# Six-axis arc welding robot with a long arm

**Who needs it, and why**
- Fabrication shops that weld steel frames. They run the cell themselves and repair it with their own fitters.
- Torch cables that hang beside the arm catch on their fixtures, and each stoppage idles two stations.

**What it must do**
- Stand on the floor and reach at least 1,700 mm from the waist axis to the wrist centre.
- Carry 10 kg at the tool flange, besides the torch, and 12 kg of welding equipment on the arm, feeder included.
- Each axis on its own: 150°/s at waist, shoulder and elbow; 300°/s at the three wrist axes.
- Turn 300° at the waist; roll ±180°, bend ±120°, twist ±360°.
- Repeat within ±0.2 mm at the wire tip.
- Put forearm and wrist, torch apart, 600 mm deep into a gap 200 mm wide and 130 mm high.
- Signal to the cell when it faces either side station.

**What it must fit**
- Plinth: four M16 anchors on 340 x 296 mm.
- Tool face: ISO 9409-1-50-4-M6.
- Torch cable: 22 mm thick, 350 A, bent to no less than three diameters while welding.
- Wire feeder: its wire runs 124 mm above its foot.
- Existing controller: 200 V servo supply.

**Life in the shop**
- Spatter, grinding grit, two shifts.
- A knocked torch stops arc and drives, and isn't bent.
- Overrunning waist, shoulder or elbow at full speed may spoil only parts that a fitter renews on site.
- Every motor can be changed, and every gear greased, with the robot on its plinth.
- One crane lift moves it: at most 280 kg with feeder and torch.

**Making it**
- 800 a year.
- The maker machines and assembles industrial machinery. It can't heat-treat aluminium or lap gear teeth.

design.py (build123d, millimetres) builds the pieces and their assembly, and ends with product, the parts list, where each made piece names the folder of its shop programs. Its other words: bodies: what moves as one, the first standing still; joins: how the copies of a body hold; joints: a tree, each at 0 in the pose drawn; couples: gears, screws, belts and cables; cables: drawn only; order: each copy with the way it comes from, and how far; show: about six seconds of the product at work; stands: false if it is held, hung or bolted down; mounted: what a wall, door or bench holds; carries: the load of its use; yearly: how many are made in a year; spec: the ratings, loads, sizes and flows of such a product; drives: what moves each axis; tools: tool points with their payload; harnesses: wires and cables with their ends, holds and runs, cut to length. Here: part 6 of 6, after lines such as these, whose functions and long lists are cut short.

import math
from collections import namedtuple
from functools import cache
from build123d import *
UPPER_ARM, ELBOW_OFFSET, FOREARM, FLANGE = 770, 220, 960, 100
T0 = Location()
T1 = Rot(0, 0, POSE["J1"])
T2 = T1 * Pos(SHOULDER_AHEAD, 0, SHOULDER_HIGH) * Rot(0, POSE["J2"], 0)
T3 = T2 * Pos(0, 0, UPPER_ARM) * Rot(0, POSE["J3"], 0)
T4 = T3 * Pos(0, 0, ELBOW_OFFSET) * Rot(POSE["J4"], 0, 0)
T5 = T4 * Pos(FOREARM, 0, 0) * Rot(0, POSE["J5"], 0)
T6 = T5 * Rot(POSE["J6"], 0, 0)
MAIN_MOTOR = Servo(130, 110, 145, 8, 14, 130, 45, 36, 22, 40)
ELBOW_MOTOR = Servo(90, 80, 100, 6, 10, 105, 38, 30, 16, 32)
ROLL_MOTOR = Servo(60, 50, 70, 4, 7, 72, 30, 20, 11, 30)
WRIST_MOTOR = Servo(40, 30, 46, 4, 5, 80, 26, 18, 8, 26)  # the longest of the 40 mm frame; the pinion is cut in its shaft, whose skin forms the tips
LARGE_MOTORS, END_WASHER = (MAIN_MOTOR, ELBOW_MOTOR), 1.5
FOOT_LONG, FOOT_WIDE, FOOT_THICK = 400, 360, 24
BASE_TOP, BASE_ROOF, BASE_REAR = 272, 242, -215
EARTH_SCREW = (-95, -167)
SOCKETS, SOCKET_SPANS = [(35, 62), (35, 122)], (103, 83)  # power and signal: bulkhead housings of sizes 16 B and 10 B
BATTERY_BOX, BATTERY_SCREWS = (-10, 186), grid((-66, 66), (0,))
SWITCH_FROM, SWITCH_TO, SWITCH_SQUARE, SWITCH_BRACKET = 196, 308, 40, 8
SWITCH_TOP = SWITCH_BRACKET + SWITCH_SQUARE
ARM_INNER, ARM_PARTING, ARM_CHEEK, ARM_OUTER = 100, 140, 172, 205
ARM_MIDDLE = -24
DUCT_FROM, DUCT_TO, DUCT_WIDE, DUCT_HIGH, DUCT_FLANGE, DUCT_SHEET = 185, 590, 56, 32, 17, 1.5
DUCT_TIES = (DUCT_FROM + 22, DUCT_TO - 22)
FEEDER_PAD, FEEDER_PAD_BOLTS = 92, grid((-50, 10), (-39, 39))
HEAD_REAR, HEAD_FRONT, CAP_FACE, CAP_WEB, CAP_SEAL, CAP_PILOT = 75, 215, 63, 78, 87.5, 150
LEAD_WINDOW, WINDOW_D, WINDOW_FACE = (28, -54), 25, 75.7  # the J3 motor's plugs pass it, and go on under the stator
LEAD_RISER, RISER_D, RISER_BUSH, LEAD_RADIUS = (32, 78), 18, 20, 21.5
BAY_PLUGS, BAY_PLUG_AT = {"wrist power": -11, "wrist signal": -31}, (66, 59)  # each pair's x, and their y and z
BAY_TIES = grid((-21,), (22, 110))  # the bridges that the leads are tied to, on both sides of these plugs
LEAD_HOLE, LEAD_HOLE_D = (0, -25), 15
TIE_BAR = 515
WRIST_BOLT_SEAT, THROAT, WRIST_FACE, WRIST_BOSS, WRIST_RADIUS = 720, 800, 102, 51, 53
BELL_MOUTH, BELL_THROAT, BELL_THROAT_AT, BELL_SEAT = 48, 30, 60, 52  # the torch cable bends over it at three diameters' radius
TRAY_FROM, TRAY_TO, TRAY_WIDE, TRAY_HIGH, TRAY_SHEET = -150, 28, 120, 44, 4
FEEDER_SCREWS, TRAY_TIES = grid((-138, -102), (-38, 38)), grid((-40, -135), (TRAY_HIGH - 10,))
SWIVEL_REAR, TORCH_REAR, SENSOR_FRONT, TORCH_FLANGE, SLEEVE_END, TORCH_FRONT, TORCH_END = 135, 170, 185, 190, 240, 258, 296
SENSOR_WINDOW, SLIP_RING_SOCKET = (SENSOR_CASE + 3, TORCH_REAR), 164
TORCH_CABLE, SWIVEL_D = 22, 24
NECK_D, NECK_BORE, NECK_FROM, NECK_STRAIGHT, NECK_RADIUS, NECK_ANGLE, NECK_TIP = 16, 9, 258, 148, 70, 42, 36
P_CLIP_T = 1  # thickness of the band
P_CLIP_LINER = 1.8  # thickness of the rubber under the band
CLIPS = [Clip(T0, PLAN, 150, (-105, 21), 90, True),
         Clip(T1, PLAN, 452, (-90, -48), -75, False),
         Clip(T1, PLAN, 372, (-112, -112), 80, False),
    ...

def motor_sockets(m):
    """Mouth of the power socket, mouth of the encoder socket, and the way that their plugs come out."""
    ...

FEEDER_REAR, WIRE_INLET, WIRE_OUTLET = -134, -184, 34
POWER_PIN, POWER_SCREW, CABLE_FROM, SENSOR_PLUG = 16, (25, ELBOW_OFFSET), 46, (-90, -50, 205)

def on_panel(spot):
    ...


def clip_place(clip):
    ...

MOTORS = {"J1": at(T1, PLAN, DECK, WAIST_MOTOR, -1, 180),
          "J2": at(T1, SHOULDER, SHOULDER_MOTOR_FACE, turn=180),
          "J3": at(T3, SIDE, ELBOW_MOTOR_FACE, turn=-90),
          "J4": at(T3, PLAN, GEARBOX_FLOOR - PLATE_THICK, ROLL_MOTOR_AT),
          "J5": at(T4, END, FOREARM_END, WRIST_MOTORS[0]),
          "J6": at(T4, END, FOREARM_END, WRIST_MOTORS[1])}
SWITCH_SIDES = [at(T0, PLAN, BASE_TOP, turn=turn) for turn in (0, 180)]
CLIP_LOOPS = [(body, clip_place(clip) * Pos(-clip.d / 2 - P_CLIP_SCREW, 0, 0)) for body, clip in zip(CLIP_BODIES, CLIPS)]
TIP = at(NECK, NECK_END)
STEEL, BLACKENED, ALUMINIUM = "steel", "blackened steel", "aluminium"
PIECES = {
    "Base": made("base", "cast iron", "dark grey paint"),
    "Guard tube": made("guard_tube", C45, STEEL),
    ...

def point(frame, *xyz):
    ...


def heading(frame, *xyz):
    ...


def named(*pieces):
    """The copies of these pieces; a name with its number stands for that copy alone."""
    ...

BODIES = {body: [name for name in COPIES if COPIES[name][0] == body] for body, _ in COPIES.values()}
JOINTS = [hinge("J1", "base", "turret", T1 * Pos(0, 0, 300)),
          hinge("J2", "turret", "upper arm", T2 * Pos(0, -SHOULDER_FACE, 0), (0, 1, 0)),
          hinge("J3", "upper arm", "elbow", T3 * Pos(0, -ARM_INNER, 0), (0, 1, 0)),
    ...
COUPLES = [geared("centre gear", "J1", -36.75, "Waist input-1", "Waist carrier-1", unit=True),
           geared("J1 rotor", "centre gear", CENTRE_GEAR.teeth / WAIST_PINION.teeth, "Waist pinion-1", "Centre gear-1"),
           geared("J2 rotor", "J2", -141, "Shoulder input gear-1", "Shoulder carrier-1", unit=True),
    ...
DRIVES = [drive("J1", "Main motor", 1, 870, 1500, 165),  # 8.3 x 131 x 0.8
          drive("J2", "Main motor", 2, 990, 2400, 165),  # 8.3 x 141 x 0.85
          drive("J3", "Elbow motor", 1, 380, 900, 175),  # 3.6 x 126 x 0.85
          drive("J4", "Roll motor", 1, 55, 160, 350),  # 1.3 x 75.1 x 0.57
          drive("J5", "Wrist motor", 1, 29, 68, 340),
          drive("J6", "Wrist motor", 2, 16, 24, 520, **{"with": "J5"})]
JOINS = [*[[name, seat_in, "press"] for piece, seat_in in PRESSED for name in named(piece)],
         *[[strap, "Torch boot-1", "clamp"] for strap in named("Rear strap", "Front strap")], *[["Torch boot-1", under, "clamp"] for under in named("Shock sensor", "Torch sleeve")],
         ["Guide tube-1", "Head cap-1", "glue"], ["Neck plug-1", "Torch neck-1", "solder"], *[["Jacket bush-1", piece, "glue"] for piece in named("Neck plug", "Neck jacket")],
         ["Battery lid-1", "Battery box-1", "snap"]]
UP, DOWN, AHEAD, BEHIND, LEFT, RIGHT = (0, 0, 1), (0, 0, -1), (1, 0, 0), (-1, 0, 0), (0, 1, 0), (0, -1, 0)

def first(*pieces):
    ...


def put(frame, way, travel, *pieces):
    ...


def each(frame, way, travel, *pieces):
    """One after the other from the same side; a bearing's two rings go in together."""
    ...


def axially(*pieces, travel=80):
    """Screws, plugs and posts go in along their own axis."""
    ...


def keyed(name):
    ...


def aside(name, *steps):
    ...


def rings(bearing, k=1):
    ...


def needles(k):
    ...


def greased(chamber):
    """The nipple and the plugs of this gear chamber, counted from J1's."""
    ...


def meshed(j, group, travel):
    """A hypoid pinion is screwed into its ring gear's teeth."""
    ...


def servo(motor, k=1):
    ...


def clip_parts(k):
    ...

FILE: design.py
def clip_steps(k):
    place = clip_place(CLIPS[k - 1])
    return [aside(f"clip {k}", first(f"Clip screw-{k}"), put(place, DOWN, 40, *clip_parts(k))), put(place, UP, 40, f"@clip {k}")]


def wrist_pinion(k, shaft):
    return aside(f"pinion {k}", first(shaft), *each(T4, BEHIND, 50, f"Wrist shim-{k}", rings("Wrist pinion bearing", 2 * k), rings("Wrist pinion bearing", 2 * k - 1)), keyed(f"Wrist wheel key-{k}"))


# The joints that have no O-ring or gasket get flange sealant: both motor plates, forearm lid, seal ring, bend hub, nose and nose cap.
ORDER = [
    # Base and J1
    first("Base"), axially("Waist stop"), axially("Waist stop screw"), *clip_steps(1), axially("Earth screw"), axially("Switch bracket"), axially("Bracket screw"),
    *each(T0, UP, 180, "Guard tube", "Base O-ring", ("Waist carrier", "Waist case", "Waist input"), "Waist bolt", "Centre gear", "Centre gear screw", "Turret O-ring"),
    aside("turret", first("Turret"), *[axially(f"Stop post-{k}") for k in (1, 2, 3)], *each(T1, DOWN, 90, "Waist seal", rings("Centre bearing")), axially("Rim pin"), axially("Eye bolt")),
    put(T1, UP, 120, "@turret"), axially("Turret bolt"), *greased(1),
    aside("J1 motor", first(*servo("Main motor")), keyed("Main motor key-1"), *each(MOTORS["J1"], UP, 60, "Motor O-ring-1", "Waist pinion", "Pinion washer", "Waist pinion screw")),
    put(T1, UP, 280, "@J1 motor"), axially(*named("Main motor bolt")[:4]),
    # J2
    *each(T1, RIGHT, 90, "Shoulder case O-ring", ("Shoulder case", "Shoulder carrier"), "Shoulder case bolt", "Shoulder carrier O-ring", "Port O-ring"),
    aside("J2 motor", first(*servo("Main motor", 2)), keyed("Main motor key-2"), *each(MOTORS["J2"], UP, 70, "Motor O-ring-2", "Shoulder input gear", "Shoulder gear screw")),
    put(T1, LEFT, 240, "@J2 motor"), axially(*named("Main motor bolt")[4:]),
    aside("upper arm", first("Upper arm"), *each(T2, LEFT, 80, "Shoulder post", "Elbow post", "Shoulder buffer", "Elbow buffer",
                                                 "Elbow case O-ring", ("Elbow case", "Elbow carrier"), "Elbow case bolt", "Elbow carrier O-ring"), axially("Post screw"), *greased(2), *greased(3)),
    put(T2, RIGHT, 120, "@upper arm"), axially("Arm washer"), axially("Arm bolt"),
    # J4 is built upright on the press: a sleeve backs the front bearing's inner ring, and spacers and rear bearing then go over the spindle.
    aside("J4 pinion", first("Roll hypoid pinion"), *each(T3, DOWN, 80, "Roll shim", rings("Roll pinion bearing", 2), "Roll inner spacer", "Roll outer spacer", rings("Roll pinion bearing")), keyed("Roll wheel key-1")),
    aside("J4 motor", first(*servo("Roll motor")), keyed("Roll motor key-1"), *each(T3, UP, 50, "Roll motor pinion", "Roll pinion washer", "Roll pinion screw", "Roll motor plate"), axially("Roll motor screw")),
    aside("elbow", first("Elbow housing"), axially("Elbow stop"), put(T3, BEHIND, 150, *rings("Spindle bearing", 2)),
          put(T4, AHEAD, 160, "Roll spindle"), *each(T3, BEHIND, 150, "Spindle inner spacer", "Spindle outer spacer", rings("Spindle bearing"), "Clamp ring", "Clamp ring screw", "Roll ring shim"),
          {"put": ["Spindle key-1"], "path": [heading(T4, 0, 5, 0), heading(T4, -100, 0, 0)]}, *each(T4, BEHIND, 100, "Roll ring gear", "Spindle locknut"),
          meshed("J4", "@J4 pinion", 130), *each(T3, DOWN, 100, "Roll keeper", "Roll keeper screw", "Roll wheel", "Roll pinion nut", "Roll plate dowel", "@J4 motor", "Roll plate screw"),
          put(T3, AHEAD, 40, "Front spindle seal"), *greased(4), *greased(5)),
    # J3
    put(T3, LEFT, 60, "@elbow"), *each(T3, LEFT, 230, "Elbow washer", "Elbow bolt", "Elbow motor O-ring"),
    aside("J3 motor", first(*servo("Elbow motor")), keyed("Elbow motor key-1"), *each(MOTORS["J3"], UP, 100, "Elbow input gear", "Elbow gear screw")),
    put(T3, LEFT, 300, "@J3 motor"), axially("Elbow motor bolt", travel=200),
    # Forearm
    *each(T4, AHEAD, 140, "Forearm root", "Spindle bolt", "Forearm"), axially("Root bolt", travel=370),
    aside("head cap", first("Head cap"), *each(T3, AHEAD, 70, "Head cap O-ring", "Rear spindle seal", "Guide tube")),
    put(T3, BEHIND, 660, "@head cap"), axially("Head cap screw"),
    # Harness: it is laid through the open base, and joined to the panel before that is screwed on.
    *[step for k in range(2, len(CLIPS) + 1) for step in clip_steps(k)], put(T3, AHEAD, 15, "Window bush"), put(T3, UP, 25, "Riser bush"), put(T3, BEHIND, 15, "Lead bush"),
    aside("panel", first("Connector panel"), *each(T0, BEHIND, 60, ("Power housing", "Power insert"), ("Signal housing", "Signal insert"), "Battery box", "Fitting screw", "Cell", "Battery lid")),
    *each(T0, BEHIND, 60, "@panel", "Panel screw", "Power hood", "Signal hood"),
    # Wrist
    aside("twist hub", first("Twist hub"), *each(T6, BEHIND, 30, "Twist shim", "Twist wheel"), axially("Twist wheel screw")),
    aside("nose cap", first("Nose cap"), put(T5, AHEAD, 20, "Front twist seal")),
    aside("nose", first("Wrist nose"), put(T5, AHEAD, 30, *rings("Twist bearing")), put(T5, BEHIND, 40, "@twist hub"), *each(T5, AHEAD, 40, "@nose cap", "Tool flange", "Flange screw", "Tool dowel")),
    aside("cross shaft", first("Cross shaft"), *each(T5, RIGHT, 70, rings("Shaft bearing"), "Cross spacer")),
    aside("bend hub", first("Bend hub"), put(T5, LEFT, 70, "@cross shaft"), *each(T5, RIGHT, 50, rings("Shaft bearing", 2), "Cross shim"), keyed("Cross shaft key-1"),
          *each(T5, LEFT, 30, "Bevel shim", "Cross gear", "Cross gear screw")),
    aside("wrist body", first("Wrist body"), *each(T5, AHEAD, 60, "Bell mouth", "Rear twist seal", "@nose", "Nose screw"), *each(T5, RIGHT, 60, "@bend hub", "Foot screw"), *greased(8)),
    wrist_pinion(1, "Bend hypoid pinion"), wrist_pinion(2, "Twist hypoid pinion"),
    aside("wrist motors", first("Wrist motor plate"), *each(T4, BEHIND, 50, "Guide bearing", servo("Wrist motor"), servo("Wrist motor", 2), "Wrist motor screw")),
    aside("gear cover", first("Gear cover"), put(T4, LEFT, 20, "Gear cover O-ring")),
    aside("seal ring", first("Seal ring"), put(T4, LEFT, 20, "Bend seal")),
    aside("wrist", first("Wrist housing"), *each(T4, BEHIND, 260, needles(1), needles(2)), *each(T4, LEFT, 70, rings("Bend bearing"), "@seal ring", "Seal ring screw", "@wrist body"),
          *each(T4, RIGHT, 80, "Bend shim", "Bend ring gear", "Hub screw", "Twist ring gear", "Cross shaft nut"),
          meshed("J5", "@pinion 1", 260), meshed("J6", "@pinion 2", 260),
          *each(T4, BEHIND, 50, "Wrist keeper", "Wrist keeper screw", "Wrist wheel", "Wrist pinion nut", "Wrist dowel", "@wrist motors"),
          *each(T4, RIGHT, 30, "@gear cover", "Gear cover screw", "Side plate", "Side plate screw"), *greased(6), *greased(7)),
    put(T4, AHEAD, 140, "@wrist"), axially("Wrist bolt", travel=120), axially("Side bolt", travel=190), put(T4, AHEAD, 100, "Guide bush"),
    # Covers
    put(T1, LEFT, 220, "Motor hood"), *[axially(f"Hood {piece}-{k}") for k in (1, 2, 3) for piece in ("sleeve", "screw")],
    *each(T2, RIGHT, 60, "Harness cover", "Harness cover screw"), *each(T3, LEFT, 40, "Elbow lid", "Lid screw"),
    *each(T3, DOWN, 160, "Roll motor cover", "Roll cover sleeve", "Roll cover screw"),
    *each(T4, RIGHT, 40, "Bay gasket", "Bay cover", "Bay cover screw"), *each(T4, DOWN, 40, "Forearm lid", "Forearm lid screw"),
    *each(T0, UP, 52, "Zone switch", "Switch guard", "Switch screw"),
    *[axially(screw, travel=20) for screw in named("Blanking screw")],

    # Feeder and torch
    aside("feeder", first("Feeder drive", "Feeder body", "Feed rolls"), axially("Feed plate screw"), put(T3, AHEAD, 40, "Power pin"), axially("Power pin screw")),
    *each(T3, UP, 250, "Feeder tray", "Tray bolt", "@feeder"), axially("Feeder bolt"), axially("Feeder nut", travel=15),
    aside("torch body", first("Torch body"), *each(T6, BEHIND, 30, "Torch dowel", "Cable swivel")),
    *each(T6, AHEAD, 200, "Shock sensor", "Tool bolt", "@torch body", "Torch screw", "Torch sleeve", "Torch boot", "Rear strap", "Front strap"),
    aside("neck", first("Torch neck"), put(T6, BEHIND, 30, "Neck plug"), axially("Neck pin"), put(T6, BEHIND, 15, "Neck O-ring"),
          *[{"put": named(piece), "along": f"{over}-1"} for piece, over in (("Neck sleeve", "Torch neck"), ("Jacket bush", "Neck sleeve"), ("Neck jacket", "Torch neck"), ("Hand nut", "Neck jacket"))],
          *each(TIP, UP, 90, "Diffuser", "Nozzle insulator", "Contact tip", "Nozzle")),
    put(T6, AHEAD, 70, "@neck"),
]


# ======== Wiring
# The drivers stand in the controller's cabinet; its two cables end in the hoods on the base.
# Rails: 200 V three-phase from the six-axis amplifier, 10 A to J1 and J2, 5 A to J3, 2.6 A to J4, 1.2 A to J5 and J6, each with its earth;
#        the motor wires of J1 and J2 on the 40 A contacts, all other wires on those of 16 A;
#        from the brake outputs 90 V to J1 to J4 and 24 V to J5 and J6, 0.3 A a brake; all these through the power socket.
#        The amplifier, behind the cabinet's 15 A breaker, allows three times these currents for a second, and trips on heat or a short.
#        5 V from the servo board, 0.2 A an encoder, with a screened twisted pair for its data, through the signal socket;
#        each screen's drain has a pin of its own in every plug, from the encoder's case to the cabinet's earth bar.
#        6 V from the battery box, through its 0.5 A fuse, keeps the encoders' count while the mains are off.
#        24 V from the cell's input board, 0.1 A for each zone switch, by a lead of its own.
#        24 V and 10 mA from the cabinet's hand-broken input through the shock sensor's break contact, by a lead that lies beside
#        the welding leads, two pilot cores inside the torch cable's jacket, and the swivel's slip rings. A knock or a broken lead opens the circuit, which stops the drives and the arc.
#        From the welding supply: the arc's current, 350 A at most; 42 V and 4 A for the feeder, with its encoder, gas valve and sense lines; the gas.
# The stop buttons of cabinet and pendant drop the amplifier's two contactors, and the brakes close by their springs.
MOTOR_WIRES = {"J1": (14, 10), "J2": (14, 10), "J3": (16, 5), "J4": (20, 2.6), "J5": (22, 1.2), "J6": (22, 1.2)}  # gauge, amps
SERVOS = {"J1": ("Main motor", 1, MAIN_MOTOR), "J2": ("Main motor", 2, MAIN_MOTOR), "J3": ("Elbow motor", 1, ELBOW_MOTOR),
          "J4": ("Roll motor", 1, ROLL_MOTOR), "J5": ("Wrist motor", 1, WRIST_MOTOR), "J6": ("Wrist motor", 2, WRIST_MOTOR)}


def end(copy, by, frame, place, out, **more):
    return {"on": copy, "by": by, "at": point(frame, *place), "out": heading(frame, *out), **more}


def hold(frame, place, along, **more):
    return {"at": point(frame, *place), "along": heading(frame, *along), **more}


def clipped(k):
    return hold(CLIP_LOOPS[k - 1][1], (0, 0, CLIPS[k - 1].d / 2 + P_CLIP_LINER + P_CLIP_T), LEFT, by=clip_parts(k)[1])


def motor_ends(j):
    name, k, motor = SERVOS[j]
    power, signal, out = motor_sockets(motor)
    plugs = ("M17 7", "M12 8") if motor in LARGE_MOTORS else ("Micro-Fit 2x3", "JST GH 7")
    copy = f"{name} {'encoder' if motor is WRIST_MOTOR else 'brake'}-{k}"
    return {f"{j} {use}": end(copy, plug, MOTORS[j], place, out, keyed="axis number on a sleeve") for use, plug, place in zip(("power", "encoder"), plugs, (power, signal))}


Pins = namedtuple("Pins", "end before", defaults=[0])  # one motor's share of a plug: the plug, and how many pins come before


def wired(cores, start, to):
    return [[net, f"{start.end}.{start.before + pin}", f"{to.end}.{to.before + pin}", f"AWG{size} PTFE 600 V {colour}", amps] for pin, (net, size, colour, amps) in enumerate(cores, 1)]


def motor_wires(j, start, to, brake_start=None):
    """Three phases and earth, and then the brake's two wires, which may start on other contacts."""
    gauge, amps = MOTOR_WIRES[j]
    phases = [(f"{j}U", gauge, "red", amps), (f"{j}V", gauge, "white", amps), (f"{j}W", gauge, "black", amps), ("PE", gauge, "green-yellow", 0)]
    brake = [(f"{j}BK+", 24, "yellow", 0.3), (f"{j}BK-", 24, "blue", 0.3)]
    return wired(phases, start, to) + wired(brake, brake_start or Pins(start.end, start.before + 4), Pins(to.end, to.before + 4))


def battery_wires(start, to):
    """They share the encoder's plugs; with no start they come from the battery's splices."""
    return [[net, f"{start.end}.{start.before + pin}" if start else f"{splice}.1", f"{to.end}.{to.before + pin}", f"AWG26 PTFE {colour}", 0.01]
            for net, splice, pin, colour in (("+6V", "plus", 6, "orange"), ("0VB", "minus", 7, "grey"))]


def encoder_cable(j, start, to):
    cores = (("+5V", "red", 0.2), ("0V", "black", 0.2), (f"{j}D+", "white", 0.02), (f"{j}D-", "blue", 0.02), ("SCREEN", "grey", 0))
    return {"kind": "5x0.14 screened robot cable, two twisted pairs and drain", "d": 4, "from": start.end, "to": to.end,
            "cores": [[net, str(start.before + pin), str(to.before + pin), colour, amps] for pin, (net, colour, amps) in enumerate(cores, 1)]}


def wrist_plugs(out, mate):
    """The two pairs behind the elbow's lid, where the wrist's harness parts from the arm's."""
    return {name: {"by": plug, "body": "elbow", "at": point(T3, x, *BAY_PLUG_AT), "out": heading(T3, *out), "row": heading(T3, *AHEAD), "mates": f"{mate}.{name}"}
            for (name, x), plug in zip(BAY_PLUGS.items(), ("Micro-Fit 2x6", "DF11 14"))}


def plug_tie(spot):
    return hold(T3, (*spot, BAY_PLUG_AT[1]), LEFT, tie="Elbow housing-1")


def sleeved(*via, cover="sleeve"):
    return {"via": via, "cover": cover}


def to_motor(start, j, power_length, encoder_length, *way):
    return [sleeved(start, length, *way, f"{j} {use}") for use, length in (("power", power_length), ("encoder", encoder_length))]


def led(frame, *places):
    return [point(frame, *place) for place in places]


def sensor_cable(start, to, pin):
    return {"kind": "2x0.14 robot cable", "d": 3, "from": start, "to": to, "cores": [["HBK+", str(pin), "1", "brown", 0.01], ["HBK", str(pin + 1), "2", "blue", 0.01]]}


HOSE = "conduit 16"
ARM_AXES, WRIST_AXES = ("J1", "J2", "J3", "J4"), ("J5", "J6")
POWER_PINS = {j: Pins(f"{j} power") for j in ARM_AXES} | {j: Pins("wrist power", 6 * k) for k, j in enumerate(WRIST_AXES)}
SIGNAL_PINS = {j: Pins(f"{j} encoder") for j in ARM_AXES} | {j: Pins("wrist signal", 7 * k) for k, j in enumerate(WRIST_AXES)}
ARM_HARNESS = {
    "name": "Arm harness", "after": "Window bush-1",
    "ends": {"main power": end("Power housing-1", "heavy-duty 8", on_panel(SOCKETS[0]), (26, 0, -8), DOWN, drawn="Power insert-1", amps=40, mm2=6),
             "power": end("Power housing-1", "heavy-duty 28", on_panel(SOCKETS[0]), (-14, 0, -8), DOWN, drawn="Power insert-1", amps=16, mm2=4),
             "signal": end("Signal housing-1", "heavy-duty 42", on_panel(SOCKETS[1]), (0, 0, -8), DOWN, drawn="Signal insert-1", amps=10),
             "battery": end("Battery box-1", "solder", on_panel(BATTERY_BOX), (0, 0, 0), DOWN, pitch=3, fitted_in_place=True),
             **{name: {"by": "splice", **hold(T0, place, (1, 0.1, -0.6))} for name, place in (("plus", (-188, -8, 176)), ("minus", (-155, -4, 156)))},
             **{name: plug for j in ARM_AXES for name, plug in motor_ends(j).items()}, **wrist_plugs(RIGHT, "Wrist harness")},
    "holds": {**{f"clip {k}": clipped(k) for k in range(1, 7)},
              "window": hold(T3, (WINDOW_FACE, *LEAD_WINDOW), AHEAD, by="Window bush-1"), "plug tie": plug_tie(BAY_TIES[0])},
    "runs": [["main power", 180, "clip 1"], ["power", 172, "clip 1"], ["signal", 160, "clip 1"], ["battery", 34, "plus", 40, "minus", 60, "clip 1"],
             sleeved("clip 1", 480, *led(T0, (-25, 0, 165), (0, 0, 250), (0, 0, 400), (-25, -8, 450)), "clip 2", cover="spiral"),
             *to_motor("clip 2", "J1", 195, 225, *led(T1, (-135, -10, 455), (-118, 45, 438))),
             *to_motor("clip 2", "J2", 345, 355, *led(T1, (-135, -15, 480), (-90, 22, 500), (20, 22, 510), (64, 50, 522))),
             sleeved("clip 2", 300, *led(T1, (-200, -85, 425)), "clip 3", cover=HOSE),
             sleeved("clip 3", 510, *led(T1, (-10, -185, 420), (105, -232, 520)), "clip 4", cover=HOSE),
             sleeved("clip 4", 461, "clip 5", cover=HOSE),
             sleeved("clip 5", 440, *led(T2, (40, -225, 715), (140, -170, 795)), "clip 6", cover=HOSE),
             *to_motor("clip 6", "J4", 170, 185, *led(T3, (175, 15, 50), (176, 60, 10))),
             sleeved("clip 6", 195, *led(T3, (172, 10, 50), (150, 30, 10), (108, 28, -46)), "window"),
             *to_motor("window", "J3", 145, 210, *led(T3, (53, 12, -64), (40, -12, -74))),
             sleeved("window", 235, *led(T3, (55, 14, -26), (52, -10, 40), (2, -16, 57)), "plug tie"), sleeved("plug tie", 38, "wrist power"), sleeved("plug tie", 42, "wrist signal")],
    "wires": [["+6V", "battery.1", "plus.1", "AWG24 red", 0.06], ["0VB", "battery.2", "minus.1", "AWG24 black", 0.06],
              *[wire for k, j in enumerate(ARM_AXES[:2]) for wire in motor_wires(j, Pins("main power", 4 * k), POWER_PINS[j], Pins("power", 2 * k))],
              *[wire for k, j in enumerate(ARM_AXES[2:] + WRIST_AXES) for wire in motor_wires(j, Pins("power", 4 + 6 * k), POWER_PINS[j])],
              *[wire for j in SERVOS for wire in battery_wires(None, SIGNAL_PINS[j])]],
    "cables": [encoder_cable(j, Pins("signal", 5 * k), SIGNAL_PINS[j]) for k, j in enumerate(SERVOS)]}

# The motors' plugs pass the riser and the head cap one after the other; the slit bushes then close round the leads.
WRIST_HARNESS = {
    "name": "Wrist harness", "after": "Lead bush-1",
    "ends": {**wrist_plugs(LEFT, "Arm harness"), **{name: plug for j in WRIST_AXES for name, plug in motor_ends(j).items()}},
    "holds": {"fork": hold(T3, (*LEAD_RISER, FEEDER_PAD - 6), UP, by="Riser bush-1"), "plug tie": plug_tie(BAY_TIES[1]),
              "cap": hold(T3, (CAP_FACE + 1.5, 0, ELBOW_OFFSET + LEAD_HOLE[1]), AHEAD, by="Lead bush-1"),
              "forearm tie": hold(T4, (TIE_BAR, 0, -LEAD_RADIUS), AHEAD, tie="Forearm-1")},
    "runs": [sleeved("wrist power", 38, "plug tie"), sleeved("wrist signal", 42, "plug tie", 155, *led(T3, (6, 140, 54), (38, 112, 44)), "fork"),
             sleeved("fork", 165, *led(T3, (34, 40, 160)), "cap"),
             sleeved("cap", 470, *led(T4, (150, 0, -LEAD_RADIUS), (350, 0, -LEAD_RADIUS)), "forearm tie"),
             *to_motor("forearm tie", "J5", 118, 125, *led(T4, (534, -18, -26), (532, -42, -4))), *to_motor("forearm tie", "J6", 115, 120, *led(T4, (535, -16, -28)))],
    "wires": [wire for j in WRIST_AXES for wire in motor_wires(j, POWER_PINS[j], Pins(f"{j} power")) + battery_wires(SIGNAL_PINS[j], Pins(f"{j} encoder"))],
    "cables": [encoder_cable(j, SIGNAL_PINS[j], Pins(f"{j} encoder")) for j in WRIST_AXES]}

# From the turret the leads hang in a loop, long enough to follow J1, to a hanger behind the robot, in the sector that the arm never enters. Hanger and supply are left out.
HANGER = (-1050, 0, 1200)
WELDING_LEADS = {
    "name": "Welding leads", "after": "Feeder nut-4",
    "ends": {"supply": {"by": "open", "at": HANGER, "out": DOWN},
             "arc": end("Feeder body-1", "screw", T3, (FEEDER_REAR, 20, 171), BEHIND, amps=500, mm2=95),
             "control": end("Feeder body-1", "M17 8", T3, (FEEDER_REAR, -2, 171), BEHIND),
             "gas": end("Feeder body-1", "fitting", T3, (FEEDER_REAR, -23, 178), BEHIND),
             "sensor": {"by": "M8 3", "body": "elbow", "at": point(T3, *SENSOR_PLUG), "out": heading(T3, *BEHIND), "mates": "Pilot lead.plug"}},
    "holds": {"clip 7": clipped(7),
              **{f"arm tie {k + 1}": hold(T2, (ARM_MIDDLE, -ARM_OUTER - DUCT_HIGH - 11, z), UP, tie="Harness cover-1") for k, z in enumerate(DUCT_TIES)},
              **{f"tray tie {k + 1}": hold(T3, (x, -TRAY_WIDE / 2 - 4, FEEDER_PAD + TRAY_HIGH + 11), AHEAD, tie="Feeder tray-1") for k, (x, _) in enumerate(TRAY_TIES)}},
    "runs": [sleeved("supply", 1980, *led(T0, (-1000, -20, 450), (-680, -80, 80), (-280, -135, 300)), "clip 7", cover="ties"),
             sleeved("clip 7", 510, *led(T1, (20, -215, 420), (125, -262, 545)), "arm tie 1", 364, "arm tie 2", 595,
                     *led(T2, (20, -255, 700), (130, -190, 790), (105, -125, 890)), "tray tie 1", 96, "tray tie 2", cover="ties"),
             *[["tray tie 2", length, *led(T3, (-200, -68, 145), (-240, y, 155)), use] for use, length, y in (("arc", 250, -22), ("control", 250, -32), ("gas", 230, -45))],
             ["tray tie 2", 135, *led(T3, (-175, -64, 175)), "sensor"]],
    "wires": [["ARC", "supply.1", "arc.1", "95 mm2 flex red", 160]],  # 250 A at 40 % arc time
    "cables": [{"kind": "8x0.5 screened robot cable", "d": 7.5, "from": "supply", "to": "control", "amps": 4}, {"kind": "PU hose 6x4", "d": 6, "from": "supply", "to": "gas"},
               sensor_cable("supply", "sensor", 20)]}

# The torch cable's pilot cores leave it at the power pin. At its other end they stop at the swivel's slip rings, so that no lead is wound up by J4 and J6.
PILOT_LEAD = {
    "name": "Pilot lead", "after": "Feeder nut-4",
    "ends": {"pin": end("Power pin-1", "lead", T3, (CABLE_FROM - 5, -TORCH_CABLE / 2, ELBOW_OFFSET), RIGHT),
             "plug": {"by": "M8 3", "body": "elbow", "at": point(T3, *SENSOR_PLUG), "out": heading(T3, *AHEAD), "mates": "Welding leads.sensor"}},
    "runs": [["plug", 130, *led(T3, (10, -46, 215)), "pin"]],
    "cables": [sensor_cable("plug", "pin", 1)]}

# The sensor's own short lead turns with the torch, and is plugged into the swivel through the window in its nose, under the boot.
SENSOR_LEAD = {
    "name": "Sensor lead", "after": "Torch screw-4",
    "ends": {"sensor": end("Shock sensor-1", "lead", T6, (SENSOR_WINDOW[0], 27, 0), AHEAD, row=heading(T6, *UP), pitch=1.25),
             "swivel": end("Cable swivel-1", "JST GH 2", T6, (SLIP_RING_SOCKET, SWIVEL_D / 2, 0), LEFT, row=heading(T6, *UP))},
    "runs": [["sensor", 19, "swivel"]],
    "wires": [[net, f"sensor.{pin}", f"swivel.{pin}", f"AWG28 PTFE {colour}", 0.01] for pin, (net, colour) in enumerate((("HBK+", "brown"), ("HBK", "blue")), 1)]}

SWITCH_LEADS = [{
    "name": f"Zone switch lead {k}",
    "ends": {"switch": end(f"Zone switch-{k}", "M12 4", side, (0, SWITCH_TO, SWITCH_TOP - SWITCH_SQUARE / 2), LEFT, exit=DOWN),
             "cell": {"by": "open", "at": point(side, 0, SWITCH_TO + 25, 10 - BASE_TOP), "out": UP}},
    "runs": [["switch", 290, "cell"]],
    "cables": [{"kind": "3x0.34 cable", "d": 4.5, "from": "switch", "to": "cell",
                "cores": [["+24V", "1", "1", "brown", 0.1], ["0V", "3", "3", "blue", 0.1], [f"ZONE{k}", "4", "4", "black", 0.1]]}]} for k, side in enumerate(SWITCH_SIDES, 1)]

EARTH_LEAD = {
    "name": "Earth lead",
    "ends": {"base": end("Earth screw-1", "ring M6", T0, (*EARTH_SCREW, FOOT_THICK), RIGHT, row=UP),  # the paint is scraped off under it
             "cabinet": {"by": "open", "at": [-200, -230, 6], "out": AHEAD}},
    "runs": [["base", 140, "cabinet"]],
    "wires": [["PE", "base.1", "cabinet.1", "6 mm2 flex green-yellow"]]}

# The welding wire runs in a conduit from its drum to the feeder. It comes in a loop from the same hanger; the drum is left out.
WIRE_GUIDES = [{"d": 12, "finish": "#4f9a35 plastic",
                "through": [["elbow", point(T3, WIRE_INLET, 0, ELBOW_OFFSET), heading(T3, *BEHIND)],
                            ["base", point(Pos(HANGER), 330, 0, -400), (-1, 0, -0.5)], ["base", point(Pos(HANGER), 0, 30, 0), UP]]},
               {"d": TORCH_CABLE, "finish": "black rubber",
                "through": [["elbow", point(T3, CABLE_FROM, 0, ELBOW_OFFSET), heading(T3, *AHEAD)], ["forearm", point(T4, THROAT - 40, 0, 0), heading(T4, *AHEAD)],
                            ["wrist", point(T5, BELL_THROAT_AT, 0, 0), heading(T5, *AHEAD)], ["flange", point(T6, SWIVEL_REAR, 0, 0), heading(T6, *AHEAD)]]},
               {"d": 3.5, "finish": STEEL,
                "through": [*[["flange", point(T6, x, 0, 0), heading(T6, *AHEAD)] for x in (SWIVEL_REAR, NECK_FROM + NECK_STRAIGHT)],
                            *[["flange", point(TIP, 0, 0, z), heading(TIP, *UP)] for z in (-NECK_TIP, 26)]]}]

product = {
    "name": "Six-axis arc welding robot, long arm",
    "yearly": 800,
    "pieces": PIECES,
    "bodies": BODIES,
    "joins": JOINS,
    "joints": JOINTS,
    "couples": COUPLES,
    "drives": DRIVES,
    "tools": [{"on": "Tool flange-1", "at": point(T6, FLANGE, 0, 0), "payload_kg": 10}],
    "harnesses": [ARM_HARNESS, WRIST_HARNESS, WELDING_LEADS, PILOT_LEAD, SENSOR_LEAD, EARTH_LEAD, *SWITCH_LEADS],
    "cables": WIRE_GUIDES,
    "order": ORDER,
    "show": [{"move": {"J1": -40, "J2": -45, "J3": 0, "J4": 0, "J5": 25, "J6": 0}, "seconds": 1},
             {"move": {"J1": 135, "J2": -35, "J3": -25, "J4": 90, "J5": -60, "J6": 180}, "seconds": 1.6},
             {"move": {"J1": 28, "J2": 4, "J3": -8, "J4": 20, "J5": 8, "J6": -40}, "seconds": 1.4},
             {"move": {"J1": 14, "J2": -2, "J3": 3, "J4": 10, "J5": 0, "J6": -20}, "seconds": 1.2, "steady": True},
             {"move": {"J1": 0, "J2": 0, "J3": 0, "J4": 0, "J5": 0, "J6": 0}, "seconds": 1.2, "steady": True}],
    "stands": False,
    "mounted": ["Base-1"],
    "carries": [{"on": ["Tool flange-1"], "newtons": 100}, {"on": ["Feeder tray-1"], "newtons": 70}],  # 10 kg at the flange; 12 kg on the elbow, less the feeder
    "spec": {"volts": 200, "mates": [["Tool flange-1", "PCD 50"]],
             "flows": [{"of": "argon", "bar": 0.2, "in": point(T6, SWIVEL_REAR + 5, 0, 0), "out": point(TIP, 5.5, 0, 70)}],
             "grams": 228000},  # 220 kg for the arm, and an estimated 8 kg for feeder and torch
}
